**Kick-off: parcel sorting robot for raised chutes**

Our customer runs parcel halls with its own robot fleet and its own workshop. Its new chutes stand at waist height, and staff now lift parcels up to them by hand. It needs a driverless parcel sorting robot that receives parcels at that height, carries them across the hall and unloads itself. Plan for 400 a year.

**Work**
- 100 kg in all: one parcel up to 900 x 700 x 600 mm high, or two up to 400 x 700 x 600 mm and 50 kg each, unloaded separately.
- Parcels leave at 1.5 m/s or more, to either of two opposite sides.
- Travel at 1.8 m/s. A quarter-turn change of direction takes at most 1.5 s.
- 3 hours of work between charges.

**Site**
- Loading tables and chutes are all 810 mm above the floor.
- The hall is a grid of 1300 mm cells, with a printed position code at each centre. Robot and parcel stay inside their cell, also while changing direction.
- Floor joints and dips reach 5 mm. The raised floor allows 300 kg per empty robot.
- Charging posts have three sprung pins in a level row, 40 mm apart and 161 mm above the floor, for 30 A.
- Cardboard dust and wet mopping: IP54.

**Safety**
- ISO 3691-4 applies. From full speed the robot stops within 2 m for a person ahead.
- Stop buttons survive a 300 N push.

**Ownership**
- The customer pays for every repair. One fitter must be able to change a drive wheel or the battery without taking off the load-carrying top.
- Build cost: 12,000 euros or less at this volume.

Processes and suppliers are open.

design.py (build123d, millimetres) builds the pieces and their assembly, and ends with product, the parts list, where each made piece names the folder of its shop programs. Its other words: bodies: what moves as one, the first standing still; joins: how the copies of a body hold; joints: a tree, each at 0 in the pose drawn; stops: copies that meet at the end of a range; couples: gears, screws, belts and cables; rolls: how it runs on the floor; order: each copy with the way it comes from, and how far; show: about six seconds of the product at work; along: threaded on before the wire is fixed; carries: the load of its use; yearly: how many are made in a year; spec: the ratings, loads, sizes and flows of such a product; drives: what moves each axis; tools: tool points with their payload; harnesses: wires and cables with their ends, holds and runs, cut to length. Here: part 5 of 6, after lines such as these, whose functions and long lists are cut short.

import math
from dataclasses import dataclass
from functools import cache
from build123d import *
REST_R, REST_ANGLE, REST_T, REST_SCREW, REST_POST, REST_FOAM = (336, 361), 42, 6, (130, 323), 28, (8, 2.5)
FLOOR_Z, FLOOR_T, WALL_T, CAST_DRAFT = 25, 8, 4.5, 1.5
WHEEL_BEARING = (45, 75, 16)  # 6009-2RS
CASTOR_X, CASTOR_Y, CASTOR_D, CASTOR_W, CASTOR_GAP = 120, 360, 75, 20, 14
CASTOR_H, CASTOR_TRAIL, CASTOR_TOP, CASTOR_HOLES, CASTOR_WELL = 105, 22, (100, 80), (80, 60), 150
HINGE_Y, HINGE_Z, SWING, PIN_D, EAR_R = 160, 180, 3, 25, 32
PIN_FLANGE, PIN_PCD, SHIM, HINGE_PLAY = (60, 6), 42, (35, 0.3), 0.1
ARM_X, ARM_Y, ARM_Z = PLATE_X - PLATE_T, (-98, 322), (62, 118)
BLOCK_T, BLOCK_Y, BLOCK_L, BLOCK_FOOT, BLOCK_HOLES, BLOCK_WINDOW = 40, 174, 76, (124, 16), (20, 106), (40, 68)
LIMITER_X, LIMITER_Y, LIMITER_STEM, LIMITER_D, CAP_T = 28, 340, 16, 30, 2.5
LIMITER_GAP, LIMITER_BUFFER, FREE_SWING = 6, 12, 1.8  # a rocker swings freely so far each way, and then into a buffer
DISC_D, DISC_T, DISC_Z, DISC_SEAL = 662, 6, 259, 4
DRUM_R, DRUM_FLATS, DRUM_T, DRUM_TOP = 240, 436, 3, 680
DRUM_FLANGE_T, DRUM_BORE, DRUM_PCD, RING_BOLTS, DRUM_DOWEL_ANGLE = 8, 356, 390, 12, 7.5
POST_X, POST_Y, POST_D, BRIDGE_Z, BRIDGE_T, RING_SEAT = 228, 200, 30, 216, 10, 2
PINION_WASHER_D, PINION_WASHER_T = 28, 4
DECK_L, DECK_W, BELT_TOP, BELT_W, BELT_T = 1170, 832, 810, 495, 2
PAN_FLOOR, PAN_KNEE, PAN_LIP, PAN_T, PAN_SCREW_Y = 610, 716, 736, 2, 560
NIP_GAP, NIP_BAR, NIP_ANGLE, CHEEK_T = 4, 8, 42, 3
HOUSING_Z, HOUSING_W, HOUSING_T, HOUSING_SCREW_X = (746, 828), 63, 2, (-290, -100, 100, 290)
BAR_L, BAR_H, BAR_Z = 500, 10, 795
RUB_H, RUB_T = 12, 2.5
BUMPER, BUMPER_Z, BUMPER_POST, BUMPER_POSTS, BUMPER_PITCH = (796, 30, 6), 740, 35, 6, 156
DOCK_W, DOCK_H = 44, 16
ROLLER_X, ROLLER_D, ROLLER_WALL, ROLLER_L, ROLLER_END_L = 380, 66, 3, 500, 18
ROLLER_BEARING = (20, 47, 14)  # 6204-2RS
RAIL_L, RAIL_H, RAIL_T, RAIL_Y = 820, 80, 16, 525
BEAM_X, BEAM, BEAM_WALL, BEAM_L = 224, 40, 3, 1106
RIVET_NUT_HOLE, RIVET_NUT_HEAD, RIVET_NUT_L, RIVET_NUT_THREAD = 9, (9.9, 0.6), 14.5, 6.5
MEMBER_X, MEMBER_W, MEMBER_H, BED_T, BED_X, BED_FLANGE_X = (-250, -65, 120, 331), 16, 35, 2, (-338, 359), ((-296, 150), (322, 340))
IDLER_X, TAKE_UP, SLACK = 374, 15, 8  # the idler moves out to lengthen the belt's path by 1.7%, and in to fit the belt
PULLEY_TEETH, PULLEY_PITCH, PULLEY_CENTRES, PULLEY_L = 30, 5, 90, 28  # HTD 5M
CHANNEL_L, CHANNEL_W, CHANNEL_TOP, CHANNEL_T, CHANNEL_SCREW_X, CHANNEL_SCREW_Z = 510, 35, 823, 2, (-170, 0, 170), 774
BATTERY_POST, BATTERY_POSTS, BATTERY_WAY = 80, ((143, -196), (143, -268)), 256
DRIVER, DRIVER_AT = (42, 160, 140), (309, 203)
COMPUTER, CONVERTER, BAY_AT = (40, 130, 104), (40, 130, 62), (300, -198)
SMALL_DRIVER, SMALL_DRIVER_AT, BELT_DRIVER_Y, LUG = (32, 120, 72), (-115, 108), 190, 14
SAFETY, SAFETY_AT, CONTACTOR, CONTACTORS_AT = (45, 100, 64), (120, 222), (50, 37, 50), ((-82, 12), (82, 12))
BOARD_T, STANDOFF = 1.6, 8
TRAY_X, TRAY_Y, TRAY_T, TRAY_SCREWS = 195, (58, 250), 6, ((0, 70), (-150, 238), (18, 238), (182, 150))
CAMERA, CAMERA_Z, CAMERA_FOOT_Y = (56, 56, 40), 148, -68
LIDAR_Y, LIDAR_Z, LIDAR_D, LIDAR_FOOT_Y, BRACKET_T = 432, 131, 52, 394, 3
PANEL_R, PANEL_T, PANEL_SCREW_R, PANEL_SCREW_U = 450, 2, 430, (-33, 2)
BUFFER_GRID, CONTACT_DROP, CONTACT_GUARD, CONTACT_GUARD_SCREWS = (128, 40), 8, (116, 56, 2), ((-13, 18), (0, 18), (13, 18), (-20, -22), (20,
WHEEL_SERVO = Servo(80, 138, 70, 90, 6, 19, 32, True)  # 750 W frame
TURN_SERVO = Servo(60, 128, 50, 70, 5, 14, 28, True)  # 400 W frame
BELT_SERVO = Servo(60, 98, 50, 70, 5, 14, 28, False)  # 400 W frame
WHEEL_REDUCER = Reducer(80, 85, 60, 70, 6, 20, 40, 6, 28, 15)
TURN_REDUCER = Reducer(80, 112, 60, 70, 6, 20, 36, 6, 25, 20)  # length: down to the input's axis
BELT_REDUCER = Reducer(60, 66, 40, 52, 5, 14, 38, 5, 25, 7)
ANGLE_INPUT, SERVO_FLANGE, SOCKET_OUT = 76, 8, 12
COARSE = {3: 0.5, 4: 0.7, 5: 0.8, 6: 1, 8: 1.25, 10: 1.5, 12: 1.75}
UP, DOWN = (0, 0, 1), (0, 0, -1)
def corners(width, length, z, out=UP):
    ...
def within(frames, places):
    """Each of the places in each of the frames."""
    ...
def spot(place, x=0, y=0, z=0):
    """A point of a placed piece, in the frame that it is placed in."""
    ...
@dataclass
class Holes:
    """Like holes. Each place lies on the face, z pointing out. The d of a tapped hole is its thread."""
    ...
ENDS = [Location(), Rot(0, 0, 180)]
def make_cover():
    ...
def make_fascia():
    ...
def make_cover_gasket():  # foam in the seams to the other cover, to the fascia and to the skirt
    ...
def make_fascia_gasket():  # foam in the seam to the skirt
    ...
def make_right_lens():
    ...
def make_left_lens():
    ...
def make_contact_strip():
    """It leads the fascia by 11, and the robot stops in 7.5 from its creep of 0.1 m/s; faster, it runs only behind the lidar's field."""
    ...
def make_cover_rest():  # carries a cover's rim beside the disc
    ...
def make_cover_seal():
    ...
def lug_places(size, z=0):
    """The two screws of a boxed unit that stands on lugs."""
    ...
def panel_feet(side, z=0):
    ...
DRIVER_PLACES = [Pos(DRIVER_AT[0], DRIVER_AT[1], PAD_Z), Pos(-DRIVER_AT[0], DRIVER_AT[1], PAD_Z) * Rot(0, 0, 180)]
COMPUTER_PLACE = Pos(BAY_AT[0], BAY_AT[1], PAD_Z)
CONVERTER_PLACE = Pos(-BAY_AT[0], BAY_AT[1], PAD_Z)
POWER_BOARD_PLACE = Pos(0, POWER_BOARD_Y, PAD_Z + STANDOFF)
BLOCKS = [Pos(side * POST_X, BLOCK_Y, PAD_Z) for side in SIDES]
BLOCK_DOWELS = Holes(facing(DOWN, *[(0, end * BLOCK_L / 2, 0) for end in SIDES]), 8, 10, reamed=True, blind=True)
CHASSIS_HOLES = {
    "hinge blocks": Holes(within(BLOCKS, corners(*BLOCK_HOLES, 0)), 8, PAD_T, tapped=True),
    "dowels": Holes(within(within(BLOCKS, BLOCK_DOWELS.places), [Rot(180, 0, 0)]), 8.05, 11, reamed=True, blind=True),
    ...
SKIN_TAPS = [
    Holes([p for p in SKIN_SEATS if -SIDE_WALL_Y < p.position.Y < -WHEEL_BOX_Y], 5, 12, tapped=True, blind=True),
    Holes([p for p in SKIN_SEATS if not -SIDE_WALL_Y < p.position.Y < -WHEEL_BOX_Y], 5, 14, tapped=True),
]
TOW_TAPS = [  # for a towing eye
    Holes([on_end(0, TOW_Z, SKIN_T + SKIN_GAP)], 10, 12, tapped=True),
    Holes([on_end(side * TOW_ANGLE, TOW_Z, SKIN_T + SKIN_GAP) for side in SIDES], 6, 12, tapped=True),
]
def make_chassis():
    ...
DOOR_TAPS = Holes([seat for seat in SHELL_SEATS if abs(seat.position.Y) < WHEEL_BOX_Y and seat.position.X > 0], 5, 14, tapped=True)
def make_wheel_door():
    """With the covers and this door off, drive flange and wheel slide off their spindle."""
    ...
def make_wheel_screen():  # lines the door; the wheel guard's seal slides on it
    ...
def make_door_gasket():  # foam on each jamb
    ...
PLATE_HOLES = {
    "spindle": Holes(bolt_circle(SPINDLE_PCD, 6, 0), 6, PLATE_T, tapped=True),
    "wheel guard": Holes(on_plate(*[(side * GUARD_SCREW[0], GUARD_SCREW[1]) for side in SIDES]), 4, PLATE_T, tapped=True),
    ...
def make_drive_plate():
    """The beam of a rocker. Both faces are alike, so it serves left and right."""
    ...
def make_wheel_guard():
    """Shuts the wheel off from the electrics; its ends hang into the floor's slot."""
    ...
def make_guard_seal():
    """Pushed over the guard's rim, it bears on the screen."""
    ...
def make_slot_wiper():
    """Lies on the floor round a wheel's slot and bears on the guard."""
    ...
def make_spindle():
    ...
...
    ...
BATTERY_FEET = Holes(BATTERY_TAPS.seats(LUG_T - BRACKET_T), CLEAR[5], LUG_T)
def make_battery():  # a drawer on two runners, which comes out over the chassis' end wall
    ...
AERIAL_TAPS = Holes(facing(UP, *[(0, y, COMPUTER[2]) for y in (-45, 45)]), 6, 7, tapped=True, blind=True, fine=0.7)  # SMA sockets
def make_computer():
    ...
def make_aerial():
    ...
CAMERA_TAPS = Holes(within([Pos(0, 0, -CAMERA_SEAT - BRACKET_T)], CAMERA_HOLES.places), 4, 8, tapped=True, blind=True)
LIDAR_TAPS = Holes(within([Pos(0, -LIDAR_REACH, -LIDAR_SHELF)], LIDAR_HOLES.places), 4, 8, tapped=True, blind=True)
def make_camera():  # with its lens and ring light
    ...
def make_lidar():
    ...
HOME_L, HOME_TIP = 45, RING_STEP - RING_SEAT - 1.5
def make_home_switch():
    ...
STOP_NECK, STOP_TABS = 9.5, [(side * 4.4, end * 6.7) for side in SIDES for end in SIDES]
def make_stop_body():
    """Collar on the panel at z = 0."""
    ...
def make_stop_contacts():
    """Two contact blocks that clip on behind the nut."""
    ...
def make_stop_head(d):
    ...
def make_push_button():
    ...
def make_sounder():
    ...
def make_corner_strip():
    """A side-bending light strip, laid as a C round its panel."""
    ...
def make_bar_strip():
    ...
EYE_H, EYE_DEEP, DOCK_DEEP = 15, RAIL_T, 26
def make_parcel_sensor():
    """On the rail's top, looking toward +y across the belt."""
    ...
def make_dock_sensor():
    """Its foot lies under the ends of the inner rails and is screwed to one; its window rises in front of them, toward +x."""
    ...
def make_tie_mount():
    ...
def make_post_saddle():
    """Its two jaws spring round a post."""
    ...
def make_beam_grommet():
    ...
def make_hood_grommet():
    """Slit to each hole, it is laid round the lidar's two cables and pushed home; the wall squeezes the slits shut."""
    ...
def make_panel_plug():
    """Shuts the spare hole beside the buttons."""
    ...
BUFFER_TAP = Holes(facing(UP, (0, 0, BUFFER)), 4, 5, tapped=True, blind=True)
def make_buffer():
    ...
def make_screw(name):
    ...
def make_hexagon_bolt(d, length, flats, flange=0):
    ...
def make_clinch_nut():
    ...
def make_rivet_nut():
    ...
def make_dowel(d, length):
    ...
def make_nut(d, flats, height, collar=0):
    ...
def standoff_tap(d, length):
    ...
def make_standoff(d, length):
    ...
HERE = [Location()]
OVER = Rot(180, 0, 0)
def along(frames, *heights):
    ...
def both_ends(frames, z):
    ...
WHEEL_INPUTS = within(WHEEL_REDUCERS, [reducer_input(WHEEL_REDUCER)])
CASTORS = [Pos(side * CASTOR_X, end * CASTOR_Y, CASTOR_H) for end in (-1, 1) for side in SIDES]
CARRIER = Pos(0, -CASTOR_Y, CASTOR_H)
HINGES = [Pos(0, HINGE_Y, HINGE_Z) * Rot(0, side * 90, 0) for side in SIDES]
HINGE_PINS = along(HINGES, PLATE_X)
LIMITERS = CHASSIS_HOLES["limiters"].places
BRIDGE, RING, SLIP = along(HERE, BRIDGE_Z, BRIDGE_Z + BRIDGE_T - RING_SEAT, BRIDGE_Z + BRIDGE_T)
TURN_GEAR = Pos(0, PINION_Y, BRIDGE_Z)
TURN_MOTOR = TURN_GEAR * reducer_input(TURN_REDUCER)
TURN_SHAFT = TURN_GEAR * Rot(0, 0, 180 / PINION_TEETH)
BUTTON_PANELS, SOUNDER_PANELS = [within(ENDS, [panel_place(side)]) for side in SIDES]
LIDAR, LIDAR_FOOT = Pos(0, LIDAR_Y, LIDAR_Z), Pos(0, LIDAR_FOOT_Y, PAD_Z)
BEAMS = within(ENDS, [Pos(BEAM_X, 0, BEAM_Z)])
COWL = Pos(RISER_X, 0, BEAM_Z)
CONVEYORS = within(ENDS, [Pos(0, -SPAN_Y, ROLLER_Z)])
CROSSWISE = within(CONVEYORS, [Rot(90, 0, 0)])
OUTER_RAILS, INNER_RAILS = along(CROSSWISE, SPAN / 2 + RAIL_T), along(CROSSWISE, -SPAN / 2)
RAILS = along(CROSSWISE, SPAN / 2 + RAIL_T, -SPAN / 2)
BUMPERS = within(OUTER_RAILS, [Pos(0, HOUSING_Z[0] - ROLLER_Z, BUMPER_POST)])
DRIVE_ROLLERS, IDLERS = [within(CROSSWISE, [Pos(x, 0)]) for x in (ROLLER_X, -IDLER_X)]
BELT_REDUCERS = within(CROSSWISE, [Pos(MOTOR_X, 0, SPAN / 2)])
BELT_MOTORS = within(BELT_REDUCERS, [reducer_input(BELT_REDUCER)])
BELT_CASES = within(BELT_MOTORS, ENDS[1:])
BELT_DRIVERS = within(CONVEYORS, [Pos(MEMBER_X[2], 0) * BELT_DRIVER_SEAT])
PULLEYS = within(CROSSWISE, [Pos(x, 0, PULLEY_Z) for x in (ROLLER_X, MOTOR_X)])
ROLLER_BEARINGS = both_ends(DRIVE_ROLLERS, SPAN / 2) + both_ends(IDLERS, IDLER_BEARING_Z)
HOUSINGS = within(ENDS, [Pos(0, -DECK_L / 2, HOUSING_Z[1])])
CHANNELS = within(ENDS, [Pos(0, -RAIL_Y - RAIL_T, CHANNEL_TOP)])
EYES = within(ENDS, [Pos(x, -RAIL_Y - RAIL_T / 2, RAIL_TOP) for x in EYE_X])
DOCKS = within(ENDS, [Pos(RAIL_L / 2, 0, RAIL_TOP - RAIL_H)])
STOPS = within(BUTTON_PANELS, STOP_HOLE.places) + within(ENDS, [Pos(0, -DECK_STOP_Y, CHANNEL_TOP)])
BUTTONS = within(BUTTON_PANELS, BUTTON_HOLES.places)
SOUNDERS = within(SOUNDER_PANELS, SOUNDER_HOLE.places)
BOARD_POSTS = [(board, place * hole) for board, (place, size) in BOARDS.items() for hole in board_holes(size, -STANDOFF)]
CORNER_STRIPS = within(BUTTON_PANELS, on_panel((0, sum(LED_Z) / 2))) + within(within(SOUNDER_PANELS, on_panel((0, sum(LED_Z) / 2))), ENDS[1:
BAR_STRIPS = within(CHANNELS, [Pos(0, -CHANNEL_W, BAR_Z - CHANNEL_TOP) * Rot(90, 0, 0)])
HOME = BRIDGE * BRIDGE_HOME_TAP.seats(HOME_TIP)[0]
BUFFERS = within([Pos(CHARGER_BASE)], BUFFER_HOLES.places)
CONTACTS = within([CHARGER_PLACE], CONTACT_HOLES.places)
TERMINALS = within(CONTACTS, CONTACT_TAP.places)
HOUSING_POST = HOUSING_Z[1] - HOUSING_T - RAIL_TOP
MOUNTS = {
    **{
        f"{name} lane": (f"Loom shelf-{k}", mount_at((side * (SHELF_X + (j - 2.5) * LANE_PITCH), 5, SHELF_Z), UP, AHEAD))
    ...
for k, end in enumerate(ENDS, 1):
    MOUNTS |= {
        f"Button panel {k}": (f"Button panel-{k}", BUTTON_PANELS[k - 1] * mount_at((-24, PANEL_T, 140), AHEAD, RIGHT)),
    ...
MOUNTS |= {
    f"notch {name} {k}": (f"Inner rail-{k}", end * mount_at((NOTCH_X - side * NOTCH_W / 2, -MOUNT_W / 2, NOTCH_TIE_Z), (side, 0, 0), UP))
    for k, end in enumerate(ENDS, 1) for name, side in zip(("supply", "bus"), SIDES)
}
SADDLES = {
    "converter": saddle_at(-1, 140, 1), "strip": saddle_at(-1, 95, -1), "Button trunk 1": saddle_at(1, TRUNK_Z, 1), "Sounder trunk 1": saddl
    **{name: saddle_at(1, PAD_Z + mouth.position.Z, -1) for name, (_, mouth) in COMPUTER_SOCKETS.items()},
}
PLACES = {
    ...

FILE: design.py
    "Castor carrier": [CARRIER],
    "Carrier screw": within([CARRIER], CARRIER_HOLES.places),
    "Right castor arm": HERE,
    "Left castor arm": HERE,
    "Castor plate": CASTORS,
    "Castor fork": CASTORS,
    "Castor wheel": both_ends(within(CASTORS, [Location(CASTOR_AXLE, (0, 90, 0))]), (CASTOR_GAP + CASTOR_W) / 2),
    "Castor screw": within(CASTORS, corners(*CASTOR_HOLES, -CASTOR_PLATE_T, DOWN)),
    "Castor hood": CASTORS,
    "Hinge block": BLOCKS,
    "Block dowel": within(BLOCKS, BLOCK_DOWELS.seats(-BLOCK_DOWELS.depth)),
    "Hinge bush": both_ends(along(HINGES, POST_X), BLOCK_T / 2),
    "Hinge pin": HINGE_PINS,
    "Pin screw": within(HINGE_PINS, PIN_HOLES.places),
    "Hinge shim": along(HINGES, ARM_X - SHIM[1]),
    "Hinge washer": within(HINGE_PINS, PIN_TAP.places),
    "Hinge screw": within(HINGE_PINS, PIN_TAP.seats(CAP_T)),
    "Hinge block screw": within(BLOCKS, BLOCK_FEET.places),
    "Limiter post": LIMITERS,
    "Limiter buffer": along(LIMITERS, POST_SHOULDER, POST_TOP - LIMITER_BUFFER),
    "Limiter washer": along(LIMITERS, POST_TOP),
    "Limiter screw": along(LIMITERS, POST_TOP + CAP_T),
    "Battery": [BATTERY_PLACE],
    "Battery screw": within([BATTERY_PLACE], BATTERY_FEET.places),
    "Battery tray": [BATTERY_TRAY],
    "Battery standoff": CHASSIS_HOLES["battery"].places,
    "Battery tray screw": within([BATTERY_TRAY], BATTERY_TRAY_HOLES.places),
    "Wheel driver": DRIVER_PLACES,
    "Computer": [COMPUTER_PLACE],
    "Aerial": within([COMPUTER_PLACE], AERIAL_TAPS.places),
    "Converter": [CONVERTER_PLACE],
    "Box screw": CHASSIS_HOLES["boxes"].seats(LUG_T),
    "Camera bracket": [TRAY_PLACE],
    "Camera": [Pos(0, 0, CAMERA_Z)],
    "Camera shroud": [Pos(0, 0, FLOOR_Z + FLOOR_T)],
    "Lidar bracket": [LIDAR_FOOT],
    "Lidar hood": [LIDAR],
    "Hood gasket": [LIDAR],
    "Hood caulk": within([LIDAR], HOOD_SEAMS),
    "Hood grommet": within([LIDAR], HOOD_WAY.places),
    "Lidar": [LIDAR],
    "Sensor screw": within([TRAY_PLACE], CAMERA_HOLES.places) + within([LIDAR_FOOT], LIDAR_HOLES.places),
    "Bracket screw": CHASSIS_HOLES["camera"].seats(BRACKET_T) + CHASSIS_HOLES["lidar"].seats(BRACKET_T) + within(SOUNDER_PANELS, panel_feet(-1, PANEL_T)),
    "Tray screw": CHASSIS_HOLES["tray"].seats(TRAY_T),
    "Electronics tray": [TRAY_PLACE],
    "Loom shelf": SHELVES,
    "Shelf screw": within(SHELVES, SHELF_HOLES.places),
    "Safety controller": [SAFETY_PLACE],
    "Power board": [POWER_BOARD_PLACE],
    "Contactor": within([POWER_BOARD_PLACE], [Pos(x, y, BOARD_T) for x, y in CONTACTORS_AT]),
    "Control board": [CONTROL_BOARD_PLACE],
    "Deck board": [DECK_BOARD_PLACE],
    "Board standoff": [place for _, place in BOARD_POSTS],
    "Board screw": [place * Pos(0, 0, STANDOFF + BOARD_T) for _, place in BOARD_POSTS],
    "Small driver": [*BELT_DRIVERS, TURN_DRIVER_PLACE],
    "Driver screw": within(BELT_DRIVERS, lug_places(SMALL_DRIVER, LUG_T)),
    "Tray driver screw": along(TRAY_UNIT_SEATS, LUG_T),
    "Charger bracket": [Pos(CHARGER_BASE)],
    "Charger screw": within([Pos(CHARGER_BASE)], CHARGER_FEET.places),
    "Buffer": BUFFERS,
    "Buffer nut": within(along(BUFFERS, -BRACKET_T), [OVER]),
    "Charging block": [CHARGER_PLACE],
    "Charging contact": CONTACTS,
    "Contact washer": TERMINALS,
    "Contact screw": along(TERMINALS, 0.5),
    "Charging block screw": within([CHARGER_PLACE], CHARGER_HOLES.seats()),
    "Contact guard": [CHARGER_FACE],
    "Contact guard screw": within([CHARGER_PLACE], CHARGER_TAPS.seats(CONTACT_GUARD[2])),
    "Port boot": [CHARGER_FACE],
    "Button panel": BUTTON_PANELS,
    "Sounder panel": SOUNDER_PANELS,
    "Panel knee": BUTTON_PANELS,
    "Knee screw": within(BUTTON_PANELS, KNEE_HOLES.places),
    "Window boot": within(BUTTON_PANELS, [BOOT_SEAT]),
    "Corner strip": CORNER_STRIPS,
    "Base stop": STOPS[:2],
    "Deck stop": STOPS[2:],
    "Base stop head": STOPS[:2],
    "Deck stop head": STOPS[2:],
    "Base stop contacts": STOPS[:2],
    "Deck stop contacts": STOPS[2:],
    "Stop nut": along(STOPS[:2], -PANEL_T - 4) + along(STOPS[2:], -CHANNEL_T - 4),
    "Push button": BUTTONS[:2] + BUTTONS[3:],
    "Release button": BUTTONS[2:3],
    "Button nut": along(BUTTONS, -PANEL_T - 3),
    "Panel plug": within(BUTTON_PANELS, PLUG_HOLE.places),
    "Sounder": SOUNDERS,
    "Sounder nut": along(SOUNDERS, -PANEL_T - 5),
    "Bridge post": CHASSIS_HOLES["posts"].places,
    "Bridge": [BRIDGE],
    "Bridge bolt": within([BRIDGE], BRIDGE_HOLES.places),
    "Slewing ring inner": [RING],
    "Slewing ring gear": [RING],
    "Ring screw": within([RING], RING_HOLES.seats()),
    "Ring dowel": within([RING], RING_DOWELS.seats(-RING_DOWELS.depth)),
    "Pinion": along([TURN_SHAFT], SHAFT_SHOULDER),
    "Pinion washer": along([TURN_SHAFT], SHAFT_SHOULDER + PINION_L),
    "Pinion screw": along([TURN_SHAFT], SHAFT_SHOULDER + PINION_L + PINION_WASHER_T),
    "Turn reducer": [TURN_GEAR],
    "Turn reducer input": [TURN_MOTOR],
    "Turn reducer output": [TURN_SHAFT],
    "Turn reducer screw": within([BRIDGE], BRIDGE_REDUCER_HOLES.places),
    "Turn key": along([TURN_SHAFT], key_z(TURN_REDUCER)),
    "Turn motor": [TURN_MOTOR],
    "Turn motor rotor": [TURN_MOTOR],
    "Small motor screw": within(along([*BELT_MOTORS, TURN_MOTOR], -SERVO_FLANGE), within([OVER], servo_holes(TURN_SERVO))),
    "Collar screw": within(WHEEL_INPUTS, collar_tap(WHEEL_SERVO).seats(COLLAR_GRIP)) + within([*BELT_MOTORS, TURN_MOTOR], collar_tap(BELT_SERVO).seats(COLLAR_GRIP)),
    "Small key": along(BELT_REDUCERS, key_z(BELT_REDUCER)) + along(DRIVE_ROLLERS, SHAFT_KEY_Z),
    "Home switch": [HOME],
    "Home switch nut": within([BRIDGE], BRIDGE_HOME_TAP.seats(-BRIDGE_T - 4)),
    "Slip ring stator": [SLIP],
    "Slip ring rotor": [SLIP],
    "Slip ring screw": within([BRIDGE], BRIDGE_SLIP_TAPS.seats(SLIP_FLANGE)),
    "Disc": [Pos(0, 0, DISC_Z)],
    "Disc seal": [Pos(0, 0, DISC_Z)],
    "Pedestal shell": along(ENDS, DRUM_Z),
    "Pedestal panel": within(ENDS, [Pos(DRUM_FLATS / 2, 0, DRUM_Z)]),
    "Pedestal foot": [Pos(0, 0, DRUM_Z)],
    "Pedestal head": [Pos(0, 0, DRUM_TOP - DRUM_FLANGE_T)],
    "Pedestal screw": FOOT_HOLES.seats(DRUM_Z),
    "Underpan": [Pos(0, 0, DRUM_TOP)],
    "Underpan end": within(ENDS, [Pos(0, PAN_T - DECK_L / 2, DRUM_TOP) * Rot(90, 0, 0)]),
    "Underpan screw": within([Pos(0, 0, DRUM_TOP)], PAN_HOLES.places),
    "Hatch": [HATCH_PLACE],
    "Hatch nut": HATCH_NUT_HOLES.seats(DRUM_TOP),
    "Hatch screw": within([HATCH_PLACE], HATCH_HOLES.places),
    "Board carrier": [BOARD_CARRIER_PLACE],
    "Deck plate": [Pos(0, 0, DECK_PLATE_Z)],
    "Riser cowl": [COWL],
    "Deck beam": BEAMS,
    "Rivet nut": within(BEAMS, BEAM_HOLES.places),
    "Beam dowel": within(BEAMS, BEAM_DOWELS.seats(-BEAM)),
    "Beam grommet": within(BEAMS, within(ENDS, BEAM_WAYS.places)),
    "Deck tie": within(ENDS, [Pos(0, -PAN_SCREW_Y, DECK_PLATE_Z)]),
    "Deck screw": DECK_HOLES.seats(DECK_PLATE_Z),
    "Outer rail": OUTER_RAILS,
    "Inner rail": INNER_RAILS,
    "Rail screw": within(RAILS, RAIL_FEET.seats()),
    "Cross member": within(CONVEYORS, [Pos(x, 0) for x in MEMBER_X]),
    "Member screw": within(OUTER_RAILS, member_holes(1).seats()) + within(INNER_RAILS, member_holes(-1).seats()),
    "Slider bed": CONVEYORS,
    "Roller tube": DRIVE_ROLLERS + IDLERS,
    "Drive roller end": both_ends(DRIVE_ROLLERS, ROLLER_L / 2),
    "Idler roller end": both_ends(IDLERS, ROLLER_L / 2),
    "Roller shaft": DRIVE_ROLLERS,
    "Idler axle": IDLERS,
    "Guard cheek": along(IDLERS, CHEEK_Z, -CHEEK_Z - CHEEK_T),
    "Idler guard": IDLERS,
    "Nip bar": within(IDLERS, [NIP_PLACE]),
    "Roller bearing inner": ROLLER_BEARINGS,
    "Roller bearing outer": ROLLER_BEARINGS,
    "Jack screw": within(RAILS, RAIL_JACK.seats()),
    "Jack nut": within(within(OUTER_RAILS, RAIL_JACK.seats(IDLER_X - RAIL_L / 2 - ROLLER_BEARING[0] / 2)), [OVER]),
    "Idler set screw": within(INNER_RAILS, RAIL_LOCK_TAP.seats(20 - RAIL_LOCK_TAP.depth - 0.05)[:1]),
    "Conveyor belt": CONVEYORS,
    "Belt reducer": BELT_REDUCERS,
    "Belt reducer input": BELT_MOTORS,
    "Belt reducer output": BELT_REDUCERS,
    "Belt reducer screw": within(OUTER_RAILS, RAIL_REDUCER_SEATS),
    "Belt motor": BELT_CASES,
    "Belt motor rotor": BELT_MOTORS,
    "Pulley": PULLEYS,
    "Pulley set screw": within(PULLEYS, PULLEY_TAP.seats(-1.5)),
    "Toothed belt": within(CROSSWISE, [Pos(ROLLER_X - PULLEY_CENTRES / 2, 0, PULLEY_Z + PULLEY_MIDDLE)]),
    "Light channel": CHANNELS,
    "Channel screw": within(CHANNELS, CHANNEL_HOLES.places),
    "Bar strip": BAR_STRIPS,
    "Parcel sensor": EYES,

    "Parcel sensor screw": within(OUTER_RAILS, RAIL_EYE_TAPS.seats(EYE_H)),
    "Dock sensor": DOCKS,
    "Dock sensor screw": within(INNER_RAILS[1:], RAIL_DOCK_TAPS.seats(DOCK_H / 2 - 0.5)),
    "Bumper standoff": within(OUTER_RAILS, RAIL_BUMPER_TAPS.places),
    "Bumper bar": BUMPERS,
    "Bumper screw": within(BUMPERS, BUMPER_HOLES.places),
    "End housing": HOUSINGS,
    "Housing cap": within(HOUSINGS, [Pos(HOUSING_HALF, HOUSING_W / 2)]),
    "Idler cap": within(HOUSINGS, [Pos(-HOUSING_HALF, HOUSING_W / 2) * ENDS[1]]),
    "Light bar": within(HOUSINGS, [Pos(0, HOUSING_T, BAR_Z - HOUSING_Z[1]) * Rot(90, 0, 0)]),
    "Rub strip": within(HOUSINGS, [Pos(0, 0, RUB_H / 2 - HOUSING_H) * Rot(90, 0, 0)]),
    "Housing standoff": within(OUTER_RAILS, RAIL_HOUSING_TAPS.places),
    "Tie mount": [place for _, place in MOUNTS.values()],
    "Post saddle": [place for _, place in SADDLES.values()],
    "Housing screw": within(HOUSINGS, HOUSING_HOLES.places),
}


def placed(name, piece):
    return [place * piece for place in PLACES[name]]


if __name__ == "__main__":
    assembly = Compound(children=[
        *placed("Chassis", make_chassis()),  # Chassis
        *placed("Cover", make_cover()),  # Cover
        *placed("Fascia", make_fascia()),  # Fascia
        *placed("Cover gasket", make_cover_gasket()),  # Cover gasket
        *placed("Fascia gasket", make_fascia_gasket()),  # Fascia gasket
        *placed("Right lens", make_right_lens()),  # Right lens
        *placed("Left lens", make_left_lens()),  # Left lens
        *placed("Cover screw", make_screw("ISO7380 M5x14")),  # Cover screw
        *placed("Cover rest", make_cover_rest()),  # Cover rest
        *placed("Cover seal", make_cover_seal()),  # Cover seal
        *placed("Rest standoff", make_standoff(5, REST_POST)),  # Rest standoff
        *placed("Rest screw", make_screw("ISO10642 M5x14")),  # Rest screw
        *placed("Contact strip", make_contact_strip()),  # Contact strip
        *placed("Wheel door", make_wheel_door()),  # Wheel door
        *placed("Wheel screen", make_wheel_screen()),  # Wheel screen
        *placed("Door gasket", make_door_gasket()),  # Door gasket
        *placed("Door screw", make_screw("ISO4762 M5x25")),  # Door screw
        *placed("Drive plate", make_drive_plate()),  # Drive plate
        *placed("Dowel", make_dowel(8, 20)),  # Dowel
        *placed("Drive plate screw", make_screw("ISO4762 M10x30")),  # Drive plate screw
        *placed("Wheel guard", make_wheel_guard()),  # Wheel guard
        *placed("Wheel guard screw", make_screw("ISO7380 M4x10")),  # Wheel guard screw
        *placed("Guard seal", make_guard_seal()),  # Guard seal
        *placed("Slot wiper", make_slot_wiper()),  # Slot wiper
        *placed("Spindle", make_spindle()),  # Spindle
        *placed("Spindle screw", make_screw("ISO10642 M6x20")),  # Spindle screw
        *placed("Wheel bearing inner", make_bearing_inner(WHEEL_BEARING)),  # Wheel bearing inner
        *placed("Wheel bearing outer", make_bearing_outer(WHEEL_BEARING)),  # Wheel bearing outer
        *placed("Circlip", make_circlip()),  # Circlip
        *placed("Wheel hub", make_wheel_hub()),  # Wheel hub
        *placed("Tyre", make_tyre()),  # Tyre
        *placed("Clamp ring", make_clamp_ring()),  # Clamp ring
        *placed("Drive flange", make_drive_flange()),  # Drive flange
        *placed("Flange screw", make_screw("ISO10642 M6x20")),  # Flange screw
        *placed("Wheel reducer", make_reducer_housing(WHEEL_REDUCER, WHEEL_SERVO)),  # Wheel reducer
        *placed("Wheel reducer input", make_reducer_input(WHEEL_REDUCER, WHEEL_SERVO)),  # Wheel reducer input
        *placed("Wheel reducer output", make_reducer_output(WHEEL_REDUCER)),  # Wheel reducer output
        *placed("Wheel key", make_key(WHEEL_REDUCER)),  # Wheel key
        *placed("Wheel reducer screw", make_screw("ISO4762 M6x16")),  # Wheel reducer screw
        *placed("Wheel motor", make_servo_case(WHEEL_SERVO)),  # Wheel motor
        *placed("Wheel motor rotor", make_servo_rotor(WHEEL_SERVO)),  # Wheel motor rotor
        *placed("Wheel motor screw", make_screw("ISO4762 M6x18")),  # Wheel motor screw
        *placed("Castor carrier", make_castor_carrier()),  # Castor carrier
        *placed("Carrier screw", make_screw("ISO4762 M8x25")),  # Carrier screw
        *placed("Right castor arm", make_right_castor_arm()),  # Right castor arm
        *placed("Left castor arm", make_left_castor_arm()),  # Left castor arm
        *placed("Castor plate", make_castor_plate()),  # Castor plate
        *placed("Castor fork", make_castor_fork()),  # Castor fork
        *placed("Castor wheel", make_castor_wheel()),  # Castor wheel
        *placed("Castor screw", make_screw("ISO7380 M8x14")),  # Castor screw
        *placed("Castor hood", make_castor_hood()),  # Castor hood
        *placed("Hinge block", make_hinge_block()),  # Hinge block
        *placed("Block dowel", make_dowel(8, 20)),  # Block dowel
        *placed("Hinge bush", make_hinge_bush()),  # Hinge bush
        *placed("Hinge pin", make_hinge_pin()),  # Hinge pin
        *placed("Pin screw", make_screw("ISO10642 M6x20")),  # Pin screw
        *placed("Hinge shim", make_tube(SHIM[0], PIN_D, SHIM[1])),  # Hinge shim
        *placed("Hinge washer", make_tube(LIMITER_D, 10.5, CAP_T)),  # Hinge washer
        *placed("Hinge screw", make_screw("ISO7380 M10x20")),  # Hinge screw
        *placed("Hinge block screw", make_screw("ISO4762 M8x35")),  # Hinge block screw
        *placed("Limiter post", make_limiter_post()),  # Limiter post
        *placed("Limiter buffer", make_tube(LIMITER_D, LIMITER_STEM - 0.5, LIMITER_BUFFER)),  # Limiter buffer
        *placed("Limiter washer", make_tube(LIMITER_D, 10.5, CAP_T)),  # Limiter washer
        *placed("Limiter screw", make_screw("ISO4762 M10x110")),  # Limiter screw
        *placed("Battery", make_battery()),  # Battery
        *placed("Battery screw", make_screw("ISO4762 M5x10")),  # Battery screw
        *placed("Battery tray", make_battery_tray()),  # Battery tray
        *placed("Battery standoff", make_standoff(6, BATTERY_POST)),  # Battery standoff
        *placed("Battery tray screw", make_screw("ISO7380 M6x12")),  # Battery tray screw
        *placed("Wheel driver", make_box_unit(DRIVER, 5, DRIVER_SOCKETS)),  # Wheel driver
        *placed("Computer", make_computer()),  # Computer
        *placed("Aerial", make_aerial()),  # Aerial
        *placed("Converter", make_box_unit(CONVERTER, 5, CONVERTER_SOCKETS, 12)),  # Converter
        *placed("Box screw", make_screw("ISO4762 M5x16")),  # Box screw
        *placed("Camera bracket", make_camera_bracket()),  # Camera bracket
        *placed("Camera", make_camera()),  # Camera
        *placed("Camera shroud", make_camera_shroud()),  # Camera shroud
        *placed("Lidar bracket", make_lidar_bracket()),  # Lidar bracket
        *placed("Lidar hood", make_lidar_hood()),  # Lidar hood
        *placed("Hood gasket", make_hood_gasket()),  # Hood gasket
        *placed("Hood caulk", make_hood_caulk()),  # Hood caulk
        *placed("Hood grommet", make_hood_grommet()),  # Hood grommet
        *placed("Lidar", make_lidar()),  # Lidar
        *placed("Sensor screw", make_screw("ISO7380 M4x10")),  # Sensor screw
        *placed("Bracket screw", make_screw("ISO7380 M5x12")),  # Bracket screw
        *placed("Tray screw", make_screw("ISO4762 M5x16")),  # Tray screw
        *placed("Electronics tray", make_electronics_tray()),  # Electronics tray
        *placed("Loom shelf", make_loom_shelf()),  # Loom shelf
        *placed("Shelf screw", make_screw("ISO7380 M4x8")),  # Shelf screw
        *placed("Safety controller", make_box_unit(SAFETY, 4, SAFETY_SOCKETS)),  # Safety controller
        *placed("Power board", make_power_board()),  # Power board
        *placed("Contactor", make_block(CONTACTOR)),  # Contactor
        *placed("Control board", make_control_board()),  # Control board
        *placed("Deck board", make_deck_board()),  # Deck board
        *placed("Board standoff", make_standoff(3, STANDOFF)),  # Board standoff
        *placed("Board screw", make_screw("ISO7380 M3x6")),  # Board screw
        *placed("Small driver", make_box_unit(SMALL_DRIVER, 4, SMALL_DRIVER_SOCKETS, 10)),  # Small driver
        *placed("Driver screw", make_screw("ISO4762 M4x12")),  # Driver screw
        *placed("Tray driver screw", make_screw("ISO7380 M4x10")),  # Tray driver screw
        *placed("Charger bracket", make_charger_bracket()),  # Charger bracket
        *placed("Charger screw", make_screw("ISO4762 M6x10")),  # Charger screw
        *placed("Buffer", make_buffer()),  # Buffer
        *placed("Buffer nut", make_nut(4, 7, 3.2, 1.8)),  # Buffer nut
        *placed("Charging block", make_charging_block()),  # Charging block
        *placed("Charging contact", make_charging_contact()),  # Charging contact
        *placed("Contact washer", make_tube(10, 5.3, 0.5)),  # Contact washer
        *placed("Contact screw", make_screw("ISO4762 M5x10")),  # Contact screw
        *placed("Charging block screw", make_screw("ISO4762 M4x20")),  # Charging block screw
        *placed("Contact guard", make_contact_guard()),  # Contact guard
        *placed("Contact guard screw", make_screw("ISO7380 M3x10")),  # Contact guard screw
        *placed("Port boot", make_port_boot()),  # Port boot
        *placed("Button panel", make_button_panel()),  # Button panel
        *placed("Sounder panel", make_sounder_panel()),  # Sounder panel
        *placed("Panel knee", make_panel_knee()),  # Panel knee
        *placed("Knee screw", make_screw("ISO4762 M5x16")),  # Knee screw
        *placed("Window boot", make_window_boot()),  # Window boot
        *placed("Corner strip", make_corner_strip()),  # Corner strip
        *placed("Base stop", make_stop_body()),  # Base stop
        *placed("Deck stop", make_stop_body()),  # Deck stop
        *placed("Base stop head", make_stop_head(40)),  # Base stop head
        *placed("Deck stop head", make_stop_head(30)),  # Deck stop head
        *placed("Base stop contacts", make_stop_contacts()),  # Base stop contacts
        *placed("Deck stop contacts", make_stop_contacts()),  # Deck stop contacts
        *placed("Stop nut", make_nut(16, 19, 4)),  # Stop nut
        *placed("Push button", make_push_button()),  # Push button
        *placed("Release button", make_push_button()),  # Release button
        *placed("Button nut", make_nut(19, 22, 3)),  # Button nut
        *placed("Panel plug", make_panel_plug()),  # Panel plug
        *placed("Sounder", make_sounder()),  # Sounder
        *placed("Sounder nut", make_nut(22, 27, 5)),  # Sounder nut
        *placed("Bridge post", make_bridge_post()),  # Bridge post
        *placed("Bridge", make_bridge()),  # Bridge
        *placed("Bridge bolt", make_hexagon_bolt(10, 25, 16)),  # Bridge bolt
        *placed("Slewing ring inner", make_slewing_inner()),  # Slewing ring inner
        *placed("Slewing ring gear", make_slewing_gear()),  # Slewing ring gear
        *placed("Ring screw", make_screw("ISO4762 M8x30")),  # Ring screw
        *placed("Ring dowel", make_dowel(8, 30)),  # Ring dowel
        *placed("Pinion", make_pinion()),  # Pinion
        *placed("Pinion washer", make_pinion_washer()),  # Pinion washer
        *placed("Pinion screw", make_screw("ISO10642 M5x14")),  # Pinion screw
        *placed("Turn reducer", make_reducer_housing(TURN_REDUCER, TURN_SERVO)),  # Turn reducer
        *placed("Turn reducer input", make_reducer_input(TURN_REDUCER, TURN_SERVO)),  # Turn reducer input
        *placed("Turn reducer output", make_reducer_output(TURN_REDUCER)),  # Turn reducer output
        *placed("Turn reducer screw", make_screw("ISO10642 M6x20")),  # Turn reducer screw
        *placed("Turn key", make_key(TURN_REDUCER)),  # Turn key
        *placed("Turn motor", make_servo_case(TURN_SERVO)),  # Turn motor
        *placed("Turn motor rotor", make_servo_rotor(TURN_SERVO)),  # Turn motor rotor
        *placed("Small motor screw", make_screw("ISO4762 M5x16")),  # Small motor screw
        *placed("Collar screw", make_screw("ISO4762 M5x16")),  # Collar screw
        *placed("Small key", make_key(BELT_REDUCER)),  # Small key
        *placed("Home switch", make_home_switch()),  # Home switch
        *placed("Home switch nut", make_nut(12, 17, 4)),  # Home switch nut
        *placed("Slip ring stator", make_slip_ring_stator()),  # Slip ring stator
        *placed("Slip ring rotor", make_slip_ring_rotor()),  # Slip ring rotor
        *placed("Slip ring screw", make_screw("ISO4762 M4x12")),  # Slip ring screw
        *placed("Disc", make_disc()),  # Disc
        *placed("Disc seal", make_disc_seal()),  # Disc seal
        *placed("Pedestal shell", make_pedestal_shell()),  # Pedestal shell
        *placed("Pedestal panel", make_pedestal_panel()),  # Pedestal panel
        *placed("Pedestal foot", make_pedestal_foot()),  # Pedestal foot
        *placed("Pedestal head", make_pedestal_head()),  # Pedestal head
        *placed("Pedestal screw", make_screw("ISO4762 M8x30")),  # Pedestal screw
        *placed("Underpan", make_underpan()),  # Underpan
        *placed("Underpan end", make_underpan_end()),  # Underpan end
        *placed("Underpan screw", make_screw("ISO4762 M6x10")),  # Underpan screw
        *placed("Hatch", make_hatch()),  # Hatch
        *placed("Hatch nut", make_clinch_nut()),  # Hatch nut
        *placed("Hatch screw", make_screw("ISO7380 M4x8")),  # Hatch screw
        *placed("Board carrier", make_board_carrier()),  # Board carrier
        *placed("Deck plate", make_deck_plate()),  # Deck plate
        *placed("Riser cowl", make_riser_cowl()),  # Riser cowl
        *placed("Deck beam", make_deck_beam()),  # Deck beam
        *placed("Rivet nut", make_rivet_nut()),  # Rivet nut
        *placed("Beam dowel", make_dowel(6, 50)),  # Beam dowel
        *placed("Beam grommet", make_beam_grommet()),  # Beam grommet
        *placed("Deck tie", make_deck_tie()),  # Deck tie
        *placed("Deck screw", make_screw("ISO4762 M8x20")),  # Deck screw
        *placed("Outer rail", make_outer_rail()),  # Outer rail
        *placed("Inner rail", make_inner_rail()),  # Inner rail
        *placed("Rail screw", make_screw("ISO4762 M6x60")),  # Rail screw
        *placed("Cross member", make_cross_member()),  # Cross member
        *placed("Member screw", make_screw("ISO4762 M6x25")),  # Member screw
        *placed("Slider bed", make_slider_bed()),  # Slider bed
        *placed("Roller tube", make_roller_tube()),  # Roller tube
        *placed("Drive roller end", make_drive_roller_end()),  # Drive roller end
        *placed("Idler roller end", make_idler_roller_end()),  # Idler roller end
        *placed("Roller shaft", make_roller_shaft()),  # Roller shaft
        *placed("Idler axle", make_idler_axle()),  # Idler axle
        *placed("Guard cheek", make_guard_cheek()),  # Guard cheek
        *placed("Idler guard", make_idler_guard()),  # Idler guard
        *placed("Nip bar", make_nip_bar()),  # Nip bar
        *placed("Roller bearing inner", make_bearing_inner(ROLLER_BEARING)),  # Roller bearing inner
        *placed("Roller bearing outer", make_bearing_outer(ROLLER_BEARING)),  # Roller bearing outer
        *placed("Jack screw", make_screw("ISO10642 M6x60")),  # Jack screw
        *placed("Jack nut", make_nut(6, 10, 3)),  # Jack nut
        *placed("Idler set screw", make_screw("ISO4026 M6x20")),  # Idler set screw
        *placed("Conveyor belt", make_conveyor_belt()),  # Conveyor belt
        *placed("Belt reducer", make_reducer_housing(BELT_REDUCER, BELT_SERVO)),  # Belt reducer
        *placed("Belt reducer input", make_reducer_input(BELT_REDUCER, BELT_SERVO)),  # Belt reducer input
        *placed("Belt reducer output", make_reducer_output(BELT_REDUCER)),  # Belt reducer output
        *placed("Belt reducer screw", make_hexagon_bolt(5, 25, 8, 11.8)),  # Belt reducer screw
        *placed("Belt motor", make_servo_case(BELT_SERVO)),  # Belt motor
        *placed("Belt motor rotor", make_servo_rotor(BELT_SERVO)),  # Belt motor rotor
        *placed("Pulley", make_pulley()),  # Pulley
        *placed("Pulley set screw", make_screw("ISO4026 M5x6")),  # Pulley set screw
        *placed("Toothed belt", make_toothed_belt()),  # Toothed belt
        *placed("Light channel", make_light_channel()),  # Light channel
        *placed("Channel screw", make_screw("ISO7380 M4x8")),  # Channel screw
        *placed("Bar strip", make_bar_strip()),  # Bar strip
        *placed("Parcel sensor", make_parcel_sensor()),  # Parcel sensor
        *placed("Parcel sensor screw", make_screw("ISO7380 M3x20")),  # Parcel sensor screw
        *placed("Dock sensor", make_dock_sensor()),  # Dock sensor
        *placed("Dock sensor screw", make_screw("ISO7380 M3x16")),  # Dock sensor screw
        *placed("Bumper standoff", make_standoff(6, BUMPER_POST)),  # Bumper standoff
        *placed("Bumper bar", make_bumper_bar()),  # Bumper bar
        *placed("Bumper screw", make_screw("ISO10642 M6x14")),  # Bumper screw
        *placed("End housing", make_end_housing()),  # End housing
        *placed("Housing cap", make_housing_cap()),  # Housing cap
        *placed("Idler cap", make_idler_cap()),  # Idler cap
        *placed("Light bar", make_light_bar()),  # Light bar
        *placed("Rub strip", make_rub_strip()),  # Rub strip
        *placed("Housing standoff", make_standoff(4, HOUSING_POST)),  # Housing standoff
        *placed("Tie mount", make_tie_mount()),  # Tie mount
        *placed("Post saddle", make_post_saddle()),  # Post saddle
        *placed("Housing screw", make_screw("ISO7380 M4x8")),  # Housing screw
    ])


# ---------------------------------------------------------------- pieces

STEEL, SHEET, FREE_STEEL, ALU, ALU_SHEET = "mild steel S235", "steel DC01", "free-cutting steel 11SMnPb30", "aluminium 6061-T6", "aluminium 5052-H32"
PALE, DARK, BLACK, ANODISED, RED, LIT = "#ccd3dc paint", "#3c4658 paint", "#17191d paint", "black anodised aluminium", "#d4283c plastic", "#6aaeff plastic"
ZINC, BLACKENED = "zinc steel", "blackened steel"
WHEEL_MOTOR = "servo motor 48 V 750 W, 3000 rpm, 2.39 N m, with 24 V brake and absolute multi-turn safety encoder"
TURNTABLE_MOTOR = "servo motor 48 V 400 W, 3000 rpm, 1.27 N m, with 24 V brake and absolute multi-turn encoder"
BELT_MOTOR = "servo motor 48 V 400 W, 1.27 N m at 3000 rpm, 4000 rpm at most, with absolute multi-turn encoder"
WHEEL_GEARBOX = "planetary reducer size 80, two stages, 15:1"
TURN_GEARBOX = "right-angle planetary reducer size 80, 20:1, output bearings for 1700 N radial"  # the pinion asks 810 N, 1420 at the peak
BELT_GEARBOX = "planetary reducer size 60, 7:1"  # a belt pulls 250 N, 580 at the peak; its 50 kg drag with 150
HUB_BEARING = "sealed ball bearing 6009-2RS, 45 x 75 x 16"
SLEWING_RING = "sealed four-point ball slewing bearing 296 x 426 x 35, 140 outer teeth of module 3"
SLIP_RING = "slip ring 56 mm, 2 x 30 A and 10 x 5 A, leads at both ends"
CASTOR = "twin-wheel swivel castor 75 x 20 polyurethane, plate 100 x 80, 250 kg"
BASE_STOP, DECK_STOP = [f"emergency stop button for a 16 mm hole, yellow collar, plain head of {head}, twist release, 2 NC" for head in (40, 30)]


def male(d, start, end, pitch=None):
    return {"male": True, "d": d, "pitch": pitch or COARSE[d], "from": [0, 0, start], "to": [0, 0, end]}


def female(d, height, pitch, start=0):
    return male(d, start, start + height, pitch) | {"male": False}


def threads(items):
    """The threads of a piece, given one by one or as sets of holes."""
    tapped = [(holes, place) for holes in items if isinstance(holes, Holes) and holes.tapped for place in holes.places]
    found = [{"male": False, "d": holes.d, "pitch": holes.pitch, "from": spot(place), "to": spot(place, 0, 0, -holes.depth)} for holes, place in tapped]
    found += [item for item in items if isinstance(item, dict)]
    return {"threads": found} if found else {}


def made(folder, material, finish, *tapped):
    return {"folder": folder, "material": material, "finish": finish, **threads(tapped)}


def bought(name, material, finish, grams, *tapped, **more):
    return {"bought": name, "material": material, "finish": finish, "grams": grams, **threads(tapped), **more}


LARGE_WASHER = bought("large washer ISO 7093, 10.5 x 30 x 2.5", "zinc steel", ZINC, 12)
PIECES = {
    "Chassis": made("chassis", "aluminium A356", PALE, *CHASSIS_HOLES.values(), *SKIN_TAPS, *TOW_TAPS),
    "Cover": made("cover", "ABS", "#a9b2bd paint"),
    "Fascia": made("fascia", "ABS", "#2b303b plastic"),
    "Cover gasket": bought("self-adhesive EPDM foam tape 3 x 2.5, 1900 long", "foam", "black rubber", 3),
    "Fascia gasket": bought("self-adhesive EPDM foam tape 3 x 3, 890 long", "foam", "black rubber", 1.5),
    "Right lens": made("right_lens", "PC", LIT),
    "Left lens": made("left_lens", "PC", LIT),
    "Cover screw": {"bought": "ISO7380 M5x14"},
    "Cover rest": made("cover_rest", ALU, "aluminium"),
    "Cover seal": bought("self-adhesive EPDM foam tape 8 x 2.5, 500 long", "foam", "black rubber", 2),
    "Rest standoff": bought("hexagon standoff M5 x 28, male-female, stud 10", "zinc steel", ZINC, 15, standoff_tap(5, REST_POST), male(5, -10, 0)),
    "Rest screw": {"bought": "ISO10642 M5x14"},
    "Contact strip": bought("hollow safety contact edge 10 x 10, self-adhesive, 8k2 end resistor, with its cable", "rubber EPDM", "black rubber", 60),
    "Wheel door": made("wheel_door", "aluminium A356", PALE, DOOR_TAPS),
    "Wheel screen": made("wheel_screen", ALU_SHEET, ANODISED),
    "Door gasket": bought("self-adhesive EPDM foam tape 10 x 1.5, 51 long", "foam", "black rubber", 0.2),
    "Door screw": {"bought": "ISO4762 M5x25"},
    "Drive plate": made("drive_plate", ALU, "aluminium", *PLATE_HOLES.values()),
    "Dowel": {"bought": "ISO2338 8x20"},
    "Drive plate screw": {"bought": "ISO4762 M10x30"},
    "Wheel guard": made("wheel_guard", "PP", "black plastic"),
    "Wheel guard screw": {"bought": "ISO7380 M4x10"},
    "Guard seal": bought("push-on edge seal for 2 mm, flocked, 480 long", "rubber EPDM", "black rubber", 12),
    "Slot wiper": made("slot_wiper", "rubber EPDM", "black rubber"),
    "Spindle": made("spindle", "steel C45", BLACKENED),
    "Spindle screw": {"bought": "ISO10642 M6x20"},
    "Wheel bearing inner": bought(HUB_BEARING, "bearing steel 100Cr6", "steel", 80),
    "Wheel bearing outer": bought(HUB_BEARING, "bearing steel 100Cr6", "steel", 165),
    "Circlip": bought("shaft circlip DIN 471 45 x 1.75, groove 42.5 x 1.85", "spring steel", BLACKENED, 7, flexible=True),
    "Wheel hub": made("wheel_hub", "ductile iron", PALE, HUB_TAPS),
    "Tyre": made("tyre", "TPU", RED),  # TPU stands for casting polyurethane of 92 Shore A
    "Clamp ring": made("clamp_ring", STEEL, BLACKENED),
    "Drive flange": made("drive_flange", "steel C45", BLACKENED),
    "Flange screw": {"bought": "ISO10642 M6x20"},
    "Wheel reducer": bought(WHEEL_GEARBOX, "steel", "aluminium", 2000, *reducer_taps(WHEEL_REDUCER, WHEEL_SERVO)),
    "Wheel reducer input": bought(WHEEL_GEARBOX, "steel", "steel", 300, collar_tap(WHEEL_SERVO)),
    "Wheel reducer output": bought(WHEEL_GEARBOX, "steel", "steel", 600),
    "Wheel key": bought("round-ended shaft key 6 x 6 x 28", "steel C45", "steel", 7.5),
    "Wheel reducer screw": {"bought": "ISO4762 M6x16"},
    "Wheel motor": bought(WHEEL_MOTOR, "aluminium", BLACK, 2800),
    "Wheel motor rotor": bought(WHEEL_MOTOR, "steel", "steel", 800),
    "Wheel motor screw": {"bought": "ISO4762 M6x18"},
    "Castor carrier": made("castor_carrier", STEEL, ZINC, CARRIER_TAPS, CARRIER_CHARGER_TAPS),
    "Carrier screw": {"bought": "ISO4762 M8x25"},
    "Right castor arm": made("right_castor_arm", STEEL, ZINC, *arm_holes(1).values()),
    "Left castor arm": made("left_castor_arm", STEEL, ZINC, *arm_holes(-1).values()),
    "Castor plate": bought(CASTOR, "steel", ZINC, 350),
    "Castor fork": bought(CASTOR, "steel", ZINC, 480),
    "Castor wheel": bought(CASTOR, "polyurethane", RED, 160),
    "Castor screw": {"bought": "ISO7380 M8x14"},
    "Castor hood": made("castor_hood", "rubber EPDM", "black rubber"),
    "Hinge block": made("hinge_block", ALU, "aluminium", BLOCK_TAP),
    "Block dowel": {"bought": "ISO2338 8x20"},
    "Hinge bush": bought("flanged sintered bush 25 x 32 x 20, flange 39 x 3.5", "sintered bronze", "bronze", 50),
    "Hinge pin": made("hinge_pin", "steel C45", BLACKENED, PIN_TAP),
    "Pin screw": {"bought": "ISO10642 M6x20"},
    "Hinge shim": bought("shim ring DIN 988, 25 x 35 x 0.3", "spring steel", "steel", 1.1),
    "Hinge washer": LARGE_WASHER,
    "Hinge screw": {"bought": "ISO7380 M10x20"},
    "Hinge block screw": {"bought": "ISO4762 M8x35"},
    "Limiter post": made("limiter_post", FREE_STEEL, ZINC),
    "Limiter buffer": bought("rubber spring ring 30 x 15.5 x 12, 70 Shore A", "rubber CR", "black rubber", 8),
    "Limiter washer": LARGE_WASHER,
    "Limiter screw": {"bought": "ISO4762 M10x110"},
    "Battery": bought("lithium battery 50.4 V 38.5 Ah, 75 A and 130 A peak, in a steel drawer case, with BMS protection, thermistor and CAN", "steel", BLACK, 13000),
    "Battery screw": {"bought": "ISO4762 M5x10"},
    "Battery tray": made("battery_tray", SHEET, ZINC, BATTERY_TAPS),
    "Battery standoff": bought("hexagon standoff M6 x 80, male-female, stud 12", "zinc steel", ZINC, 54, standoff_tap(6, BATTERY_POST), male(6, -12, 0)),
    "Battery tray screw": {"bought": "ISO7380 M6x12"},
    "Wheel driver": bought("servo driver 48 V, 20 A, 40 A peak, isolated 24 V logic supply and CANopen, STO, ramp stop input, safe encoder output, brake output with release input", "aluminium", BLACK, 950),
    "Computer": bought("fanless navigation computer 24 V 15 W with Wi-Fi, CAN and USB", "aluminium", BLACK, 650, AERIAL_TAPS),
    "Aerial": bought("Wi-Fi stub aerial 2.4 and 5 GHz, SMA", "ABS", "black plastic", 9, male(6, -6, 0, 0.7)),
    "Converter": bought("DC-DC converter 48 V to 24 V 150 W", "aluminium", "aluminium", 480),
    "Box screw": {"bought": "ISO4762 M5x16"},
    "Camera bracket": made("camera_bracket", SHEET, BLACK),
    "Camera": bought("floor code camera with ring light, IP65, USB 5 V 2.5 W", "aluminium", BLACK, 170, CAMERA_TAPS),
    "Camera shroud": made("camera_shroud", "rubber EPDM", "black rubber"),
    "Lidar bracket": made("lidar_bracket", SHEET, BLACK),
    "Lidar hood": made("lidar_hood", ALU_SHEET, BLACK),
    "Hood gasket": bought("self-adhesive EPDM foam frame 178 x 81, 10 x 6", "foam", "black rubber", 3),
    "Hood caulk": bought("black neutral-cure silicone sealant, bead of 8", "silicone rubber", "black rubber", 2),
    "Hood grommet": bought("slit sealing grommet, hole 20, wall 1.5, for two cables of 4 and 6.3", "rubber EPDM", "black rubber", 2.2),
    "Lidar": bought("2D safety lidar 24 V 4 W, PL d, with USB, four switched protective fields to 2 m and two safety outputs", "PC", "black plastic", 150, LIDAR_TAPS),
    "Sensor screw": {"bought": "ISO7380 M4x10"},
    "Bracket screw": {"bought": "ISO7380 M5x12"},
    "Tray screw": {"bought": "ISO4762 M5x16"},
    "Electronics tray": made("electronics_tray", ALU, "aluminium", TRAY_BOARD_TAPS, TRAY_DRIVER_TAPS),
    "Loom shelf": made("loom_shelf", ALU_SHEET, "aluminium"),
    "Shelf screw": {"bought": "ISO7380 M4x8"},
    "Safety controller": bought("safety controller 24 V 4 W, PL e: pulsed two-channel inputs, 8k2 edge inputs, speed and direction monitor for two axes, SS1, monitored reset and feedback, CAN", "ABS", "yellow plastic", 220),
    "Power board": made("power_board", "FR4", "green"),
    "Contactor": bought("sealed DC contactor for boards, breaks 100 A at 120 V both ways, 24 V coil, mirror contact", "pa6", "black plastic", 130),
    "Control board": made("control_board", "FR4", "green"),
    "Deck board": made("deck_board", "FR4", "green"),
    "Board standoff": bought("hexagon standoff M3 x 8, male-female, stud 6", "brass", "brass", 1.6, standoff_tap(3, STANDOFF), male(3, -6, 0)),
    "Board screw": {"bought": "ISO7380 M3x6"},
    "Small driver": bought("servo driver 48 V, 10 A, 25 A peak, isolated 24 V logic supply and CANopen, STO, brake output with release input", "aluminium", BLACK, 380),
    "Driver screw": {"bought": "ISO4762 M4x12"},
    "Tray driver screw": {"bought": "ISO7380 M4x10"},
    "Charger bracket": made("charger_bracket", SHEET, BLACK),
    "Charger screw": {"bought": "ISO4762 M6x10"},
    "Buffer": bought("rubber buffer type B 15 x 15, M4", "rubber NR", "black rubber", 7, BUFFER_TAP, male(4, -10, 0)),
    "Buffer nut": {"bought": "ISO10511 M4"},
    "Charging block": made("charging_block", "phenolic laminate", "#17332f plastic", CHARGER_TAPS),

    "Charging contact": made("charging_contact", "copper", "nickel", CONTACT_TAP),
    "Contact washer": {"bought": "DIN137 M5"},
    "Contact screw": {"bought": "ISO4762 M5x10"},
    "Charging block screw": {"bought": "ISO4762 M4x20"},
    "Contact guard": made("contact_guard", "acetal (POM)", "black plastic"),
    "Contact guard screw": {"bought": "ISO7380 M3x10"},
    "Port boot": made("port_boot", "rubber EPDM", "black rubber"),
    "Button panel": made("button_panel", SHEET, BLACK),
    "Sounder panel": made("sounder_panel", SHEET, BLACK),
    "Panel knee": made("panel_knee", STEEL, ZINC),
    "Knee screw": {"bought": "ISO4762 M5x16"},
    "Window boot": made("window_boot", "rubber EPDM", "black rubber"),
    "Corner strip": bought("blue side-bending LED strip 24 V 2 W, self-adhesive", "silicone", LIT, 14),
    "Base stop": bought(BASE_STOP, "pa6", "yellow plastic", 5, male(16, -STOP_NECK, -0.5, 1)),
    "Deck stop": bought(DECK_STOP, "pa6", "yellow plastic", 5, male(16, -STOP_NECK, -0.5, 1)),
    "Base stop head": bought(BASE_STOP, "pa6", RED, 9),
    "Deck stop head": bought(DECK_STOP, "pa6", RED, 6),
    "Base stop contacts": bought(BASE_STOP, "pa6", "grey plastic", 5),
    "Deck stop contacts": bought(DECK_STOP, "pa6", "grey plastic", 5),
    "Stop nut": bought("panel nut M16 x 1", "pa6", "grey plastic", 1.5, female(16, 4, 1)),
    "Push button": bought("momentary button with white cap, 19 mm hole, 1 NO, 24 V 2 A", "stainless steel 304", "white plastic", 25, male(19, -16, 0, 1)),
    "Release button": bought("spring-return button with white cap, 19 mm hole, 1 NO with gold contacts, 24 V 0.1 A", "stainless steel 304", "white plastic", 25, male(19, -16, 0, 1)),
    "Button nut": bought("panel nut M19 x 1", "brass", "nickel", 4, female(19, 3, 1)),
    "Panel plug": bought("blind grommet, hole 12, wall 2", "rubber EPDM", "black rubber", 1),
    "Sounder": bought("panel sounder 22 mm, 24 V 0.5 W, 85 dB", "ABS", "yellow plastic", 28, male(22, -14, 0, 1.5)),
    "Sounder nut": bought("panel nut M22 x 1.5", "pa6", "grey plastic", 2, female(22, 5, 1.5)),
    "Bridge post": made("bridge_post", FREE_STEEL, ZINC, POST_TAP, male(12, -POST_STUD, -POST_RELIEF[1])),
    "Bridge": made("bridge", STEEL, ZINC, BRIDGE_RING_TAPS, BRIDGE_SLIP_TAPS, BRIDGE_REST_TAPS, BRIDGE_HOME_TAP),
    "Bridge bolt": {"bought": "ISO4017 M10x25"},  # a spanner reaches these under the disc, and the whole top lifts off
    "Slewing ring inner": bought(SLEWING_RING, "alloy steel 42CrMo4", "steel", 7000),
    "Slewing ring gear": bought(SLEWING_RING, "alloy steel 42CrMo4", "steel", 8200, RING_TAPS),
    "Ring screw": {"bought": "ISO4762 M8x30"},
    "Ring dowel": {"bought": "ISO2338 8x30"},
    "Pinion": made("pinion", "steel C45", BLACKENED),
    "Pinion washer": made("pinion_washer", STEEL, ZINC),
    "Pinion screw": {"bought": "ISO10642 M5x14"},
    "Turn reducer": bought(TURN_GEARBOX, "steel", "aluminium", 3200, *reducer_taps(TURN_REDUCER, TURN_SERVO)),
    "Turn reducer input": bought(TURN_GEARBOX, "steel", "steel", 150, collar_tap(TURN_SERVO)),
    "Turn reducer output": bought(TURN_GEARBOX, "steel", "steel", 1500, PINION_TAP),
    "Turn reducer screw": {"bought": "ISO10642 M6x20"},
    "Turn key": bought("round-ended shaft key 6 x 6 x 25", "steel C45", "steel", 6.7),
    "Turn motor": bought(TURNTABLE_MOTOR, "aluminium", BLACK, 1400),
    "Turn motor rotor": bought(TURNTABLE_MOTOR, "steel", "steel", 400),
    "Small motor screw": {"bought": "ISO4762 M5x16"},
    "Collar screw": {"bought": "ISO4762 M5x16"},
    "Small key": bought("round-ended shaft key 5 x 5 x 25", "steel C45", "steel", 4.7),
    "Home switch": bought("inductive proximity switch M12 x 1, 24 V, PNP", "brass", "nickel", 25, male(12, -HOME_L + 8, 0, 1)),
    "Home switch nut": bought("panel nut M12 x 1", "brass", "nickel", 4, female(12, 4, 1)),
    "Slip ring stator": bought(SLIP_RING, "aluminium", BLACK, 260),
    "Slip ring rotor": bought(SLIP_RING, "aluminium", "aluminium", 140),
    "Slip ring screw": {"bought": "ISO4762 M4x12"},
    "Disc": made("disc", STEEL, DARK),
    "Disc seal": bought("self-adhesive felt wiper strip 4 x 6, 2090 long", "felt", "black felt", 12),
    "Pedestal shell": made("pedestal_shell", STEEL, DARK),
    "Pedestal panel": made("pedestal_panel", STEEL, DARK),
    "Pedestal foot": made("pedestal_foot", STEEL, DARK),
    "Pedestal head": made("pedestal_head", STEEL, DARK, HEAD_TAPS),
    "Pedestal screw": {"bought": "ISO4762 M8x30"},
    "Underpan": made("underpan", ALU_SHEET, PALE),
    "Underpan end": made("underpan_end", ALU_SHEET, PALE),
    "Underpan screw": {"bought": "ISO4762 M6x10"},
    "Hatch": made("hatch", ALU_SHEET, PALE),
    "Hatch nut": {"bought": "CLINCH M4"},
    "Hatch screw": {"bought": "ISO7380 M4x8"},
    "Board carrier": made("board_carrier", ALU_SHEET, PALE, DECK_BOARD_TAPS),
    "Deck plate": made("deck_plate", STEEL, BLACK),
    "Riser cowl": made("riser_cowl", "rubber EPDM", "black rubber"),
    "Deck beam": made("deck_beam", STEEL, BLACK),
    "Rivet nut": bought("blind rivet nut M6, reduced head, sheet 0.5-3, steel", "zinc steel", ZINC, 3.4, female(6, RIVET_NUT_THREAD, 1, -RIVET_NUT_L)),
    "Beam dowel": {"bought": "ISO2338 6x50"},
    "Beam grommet": bought("quick-fit grommet, hole 20, bore 15, wall 3", "rubber EPDM", "black rubber", 1.8),
    "Deck tie": made("deck_tie", STEEL, BLACK, TIE_TAPS),
    "Deck screw": {"bought": "ISO4762 M8x20"},
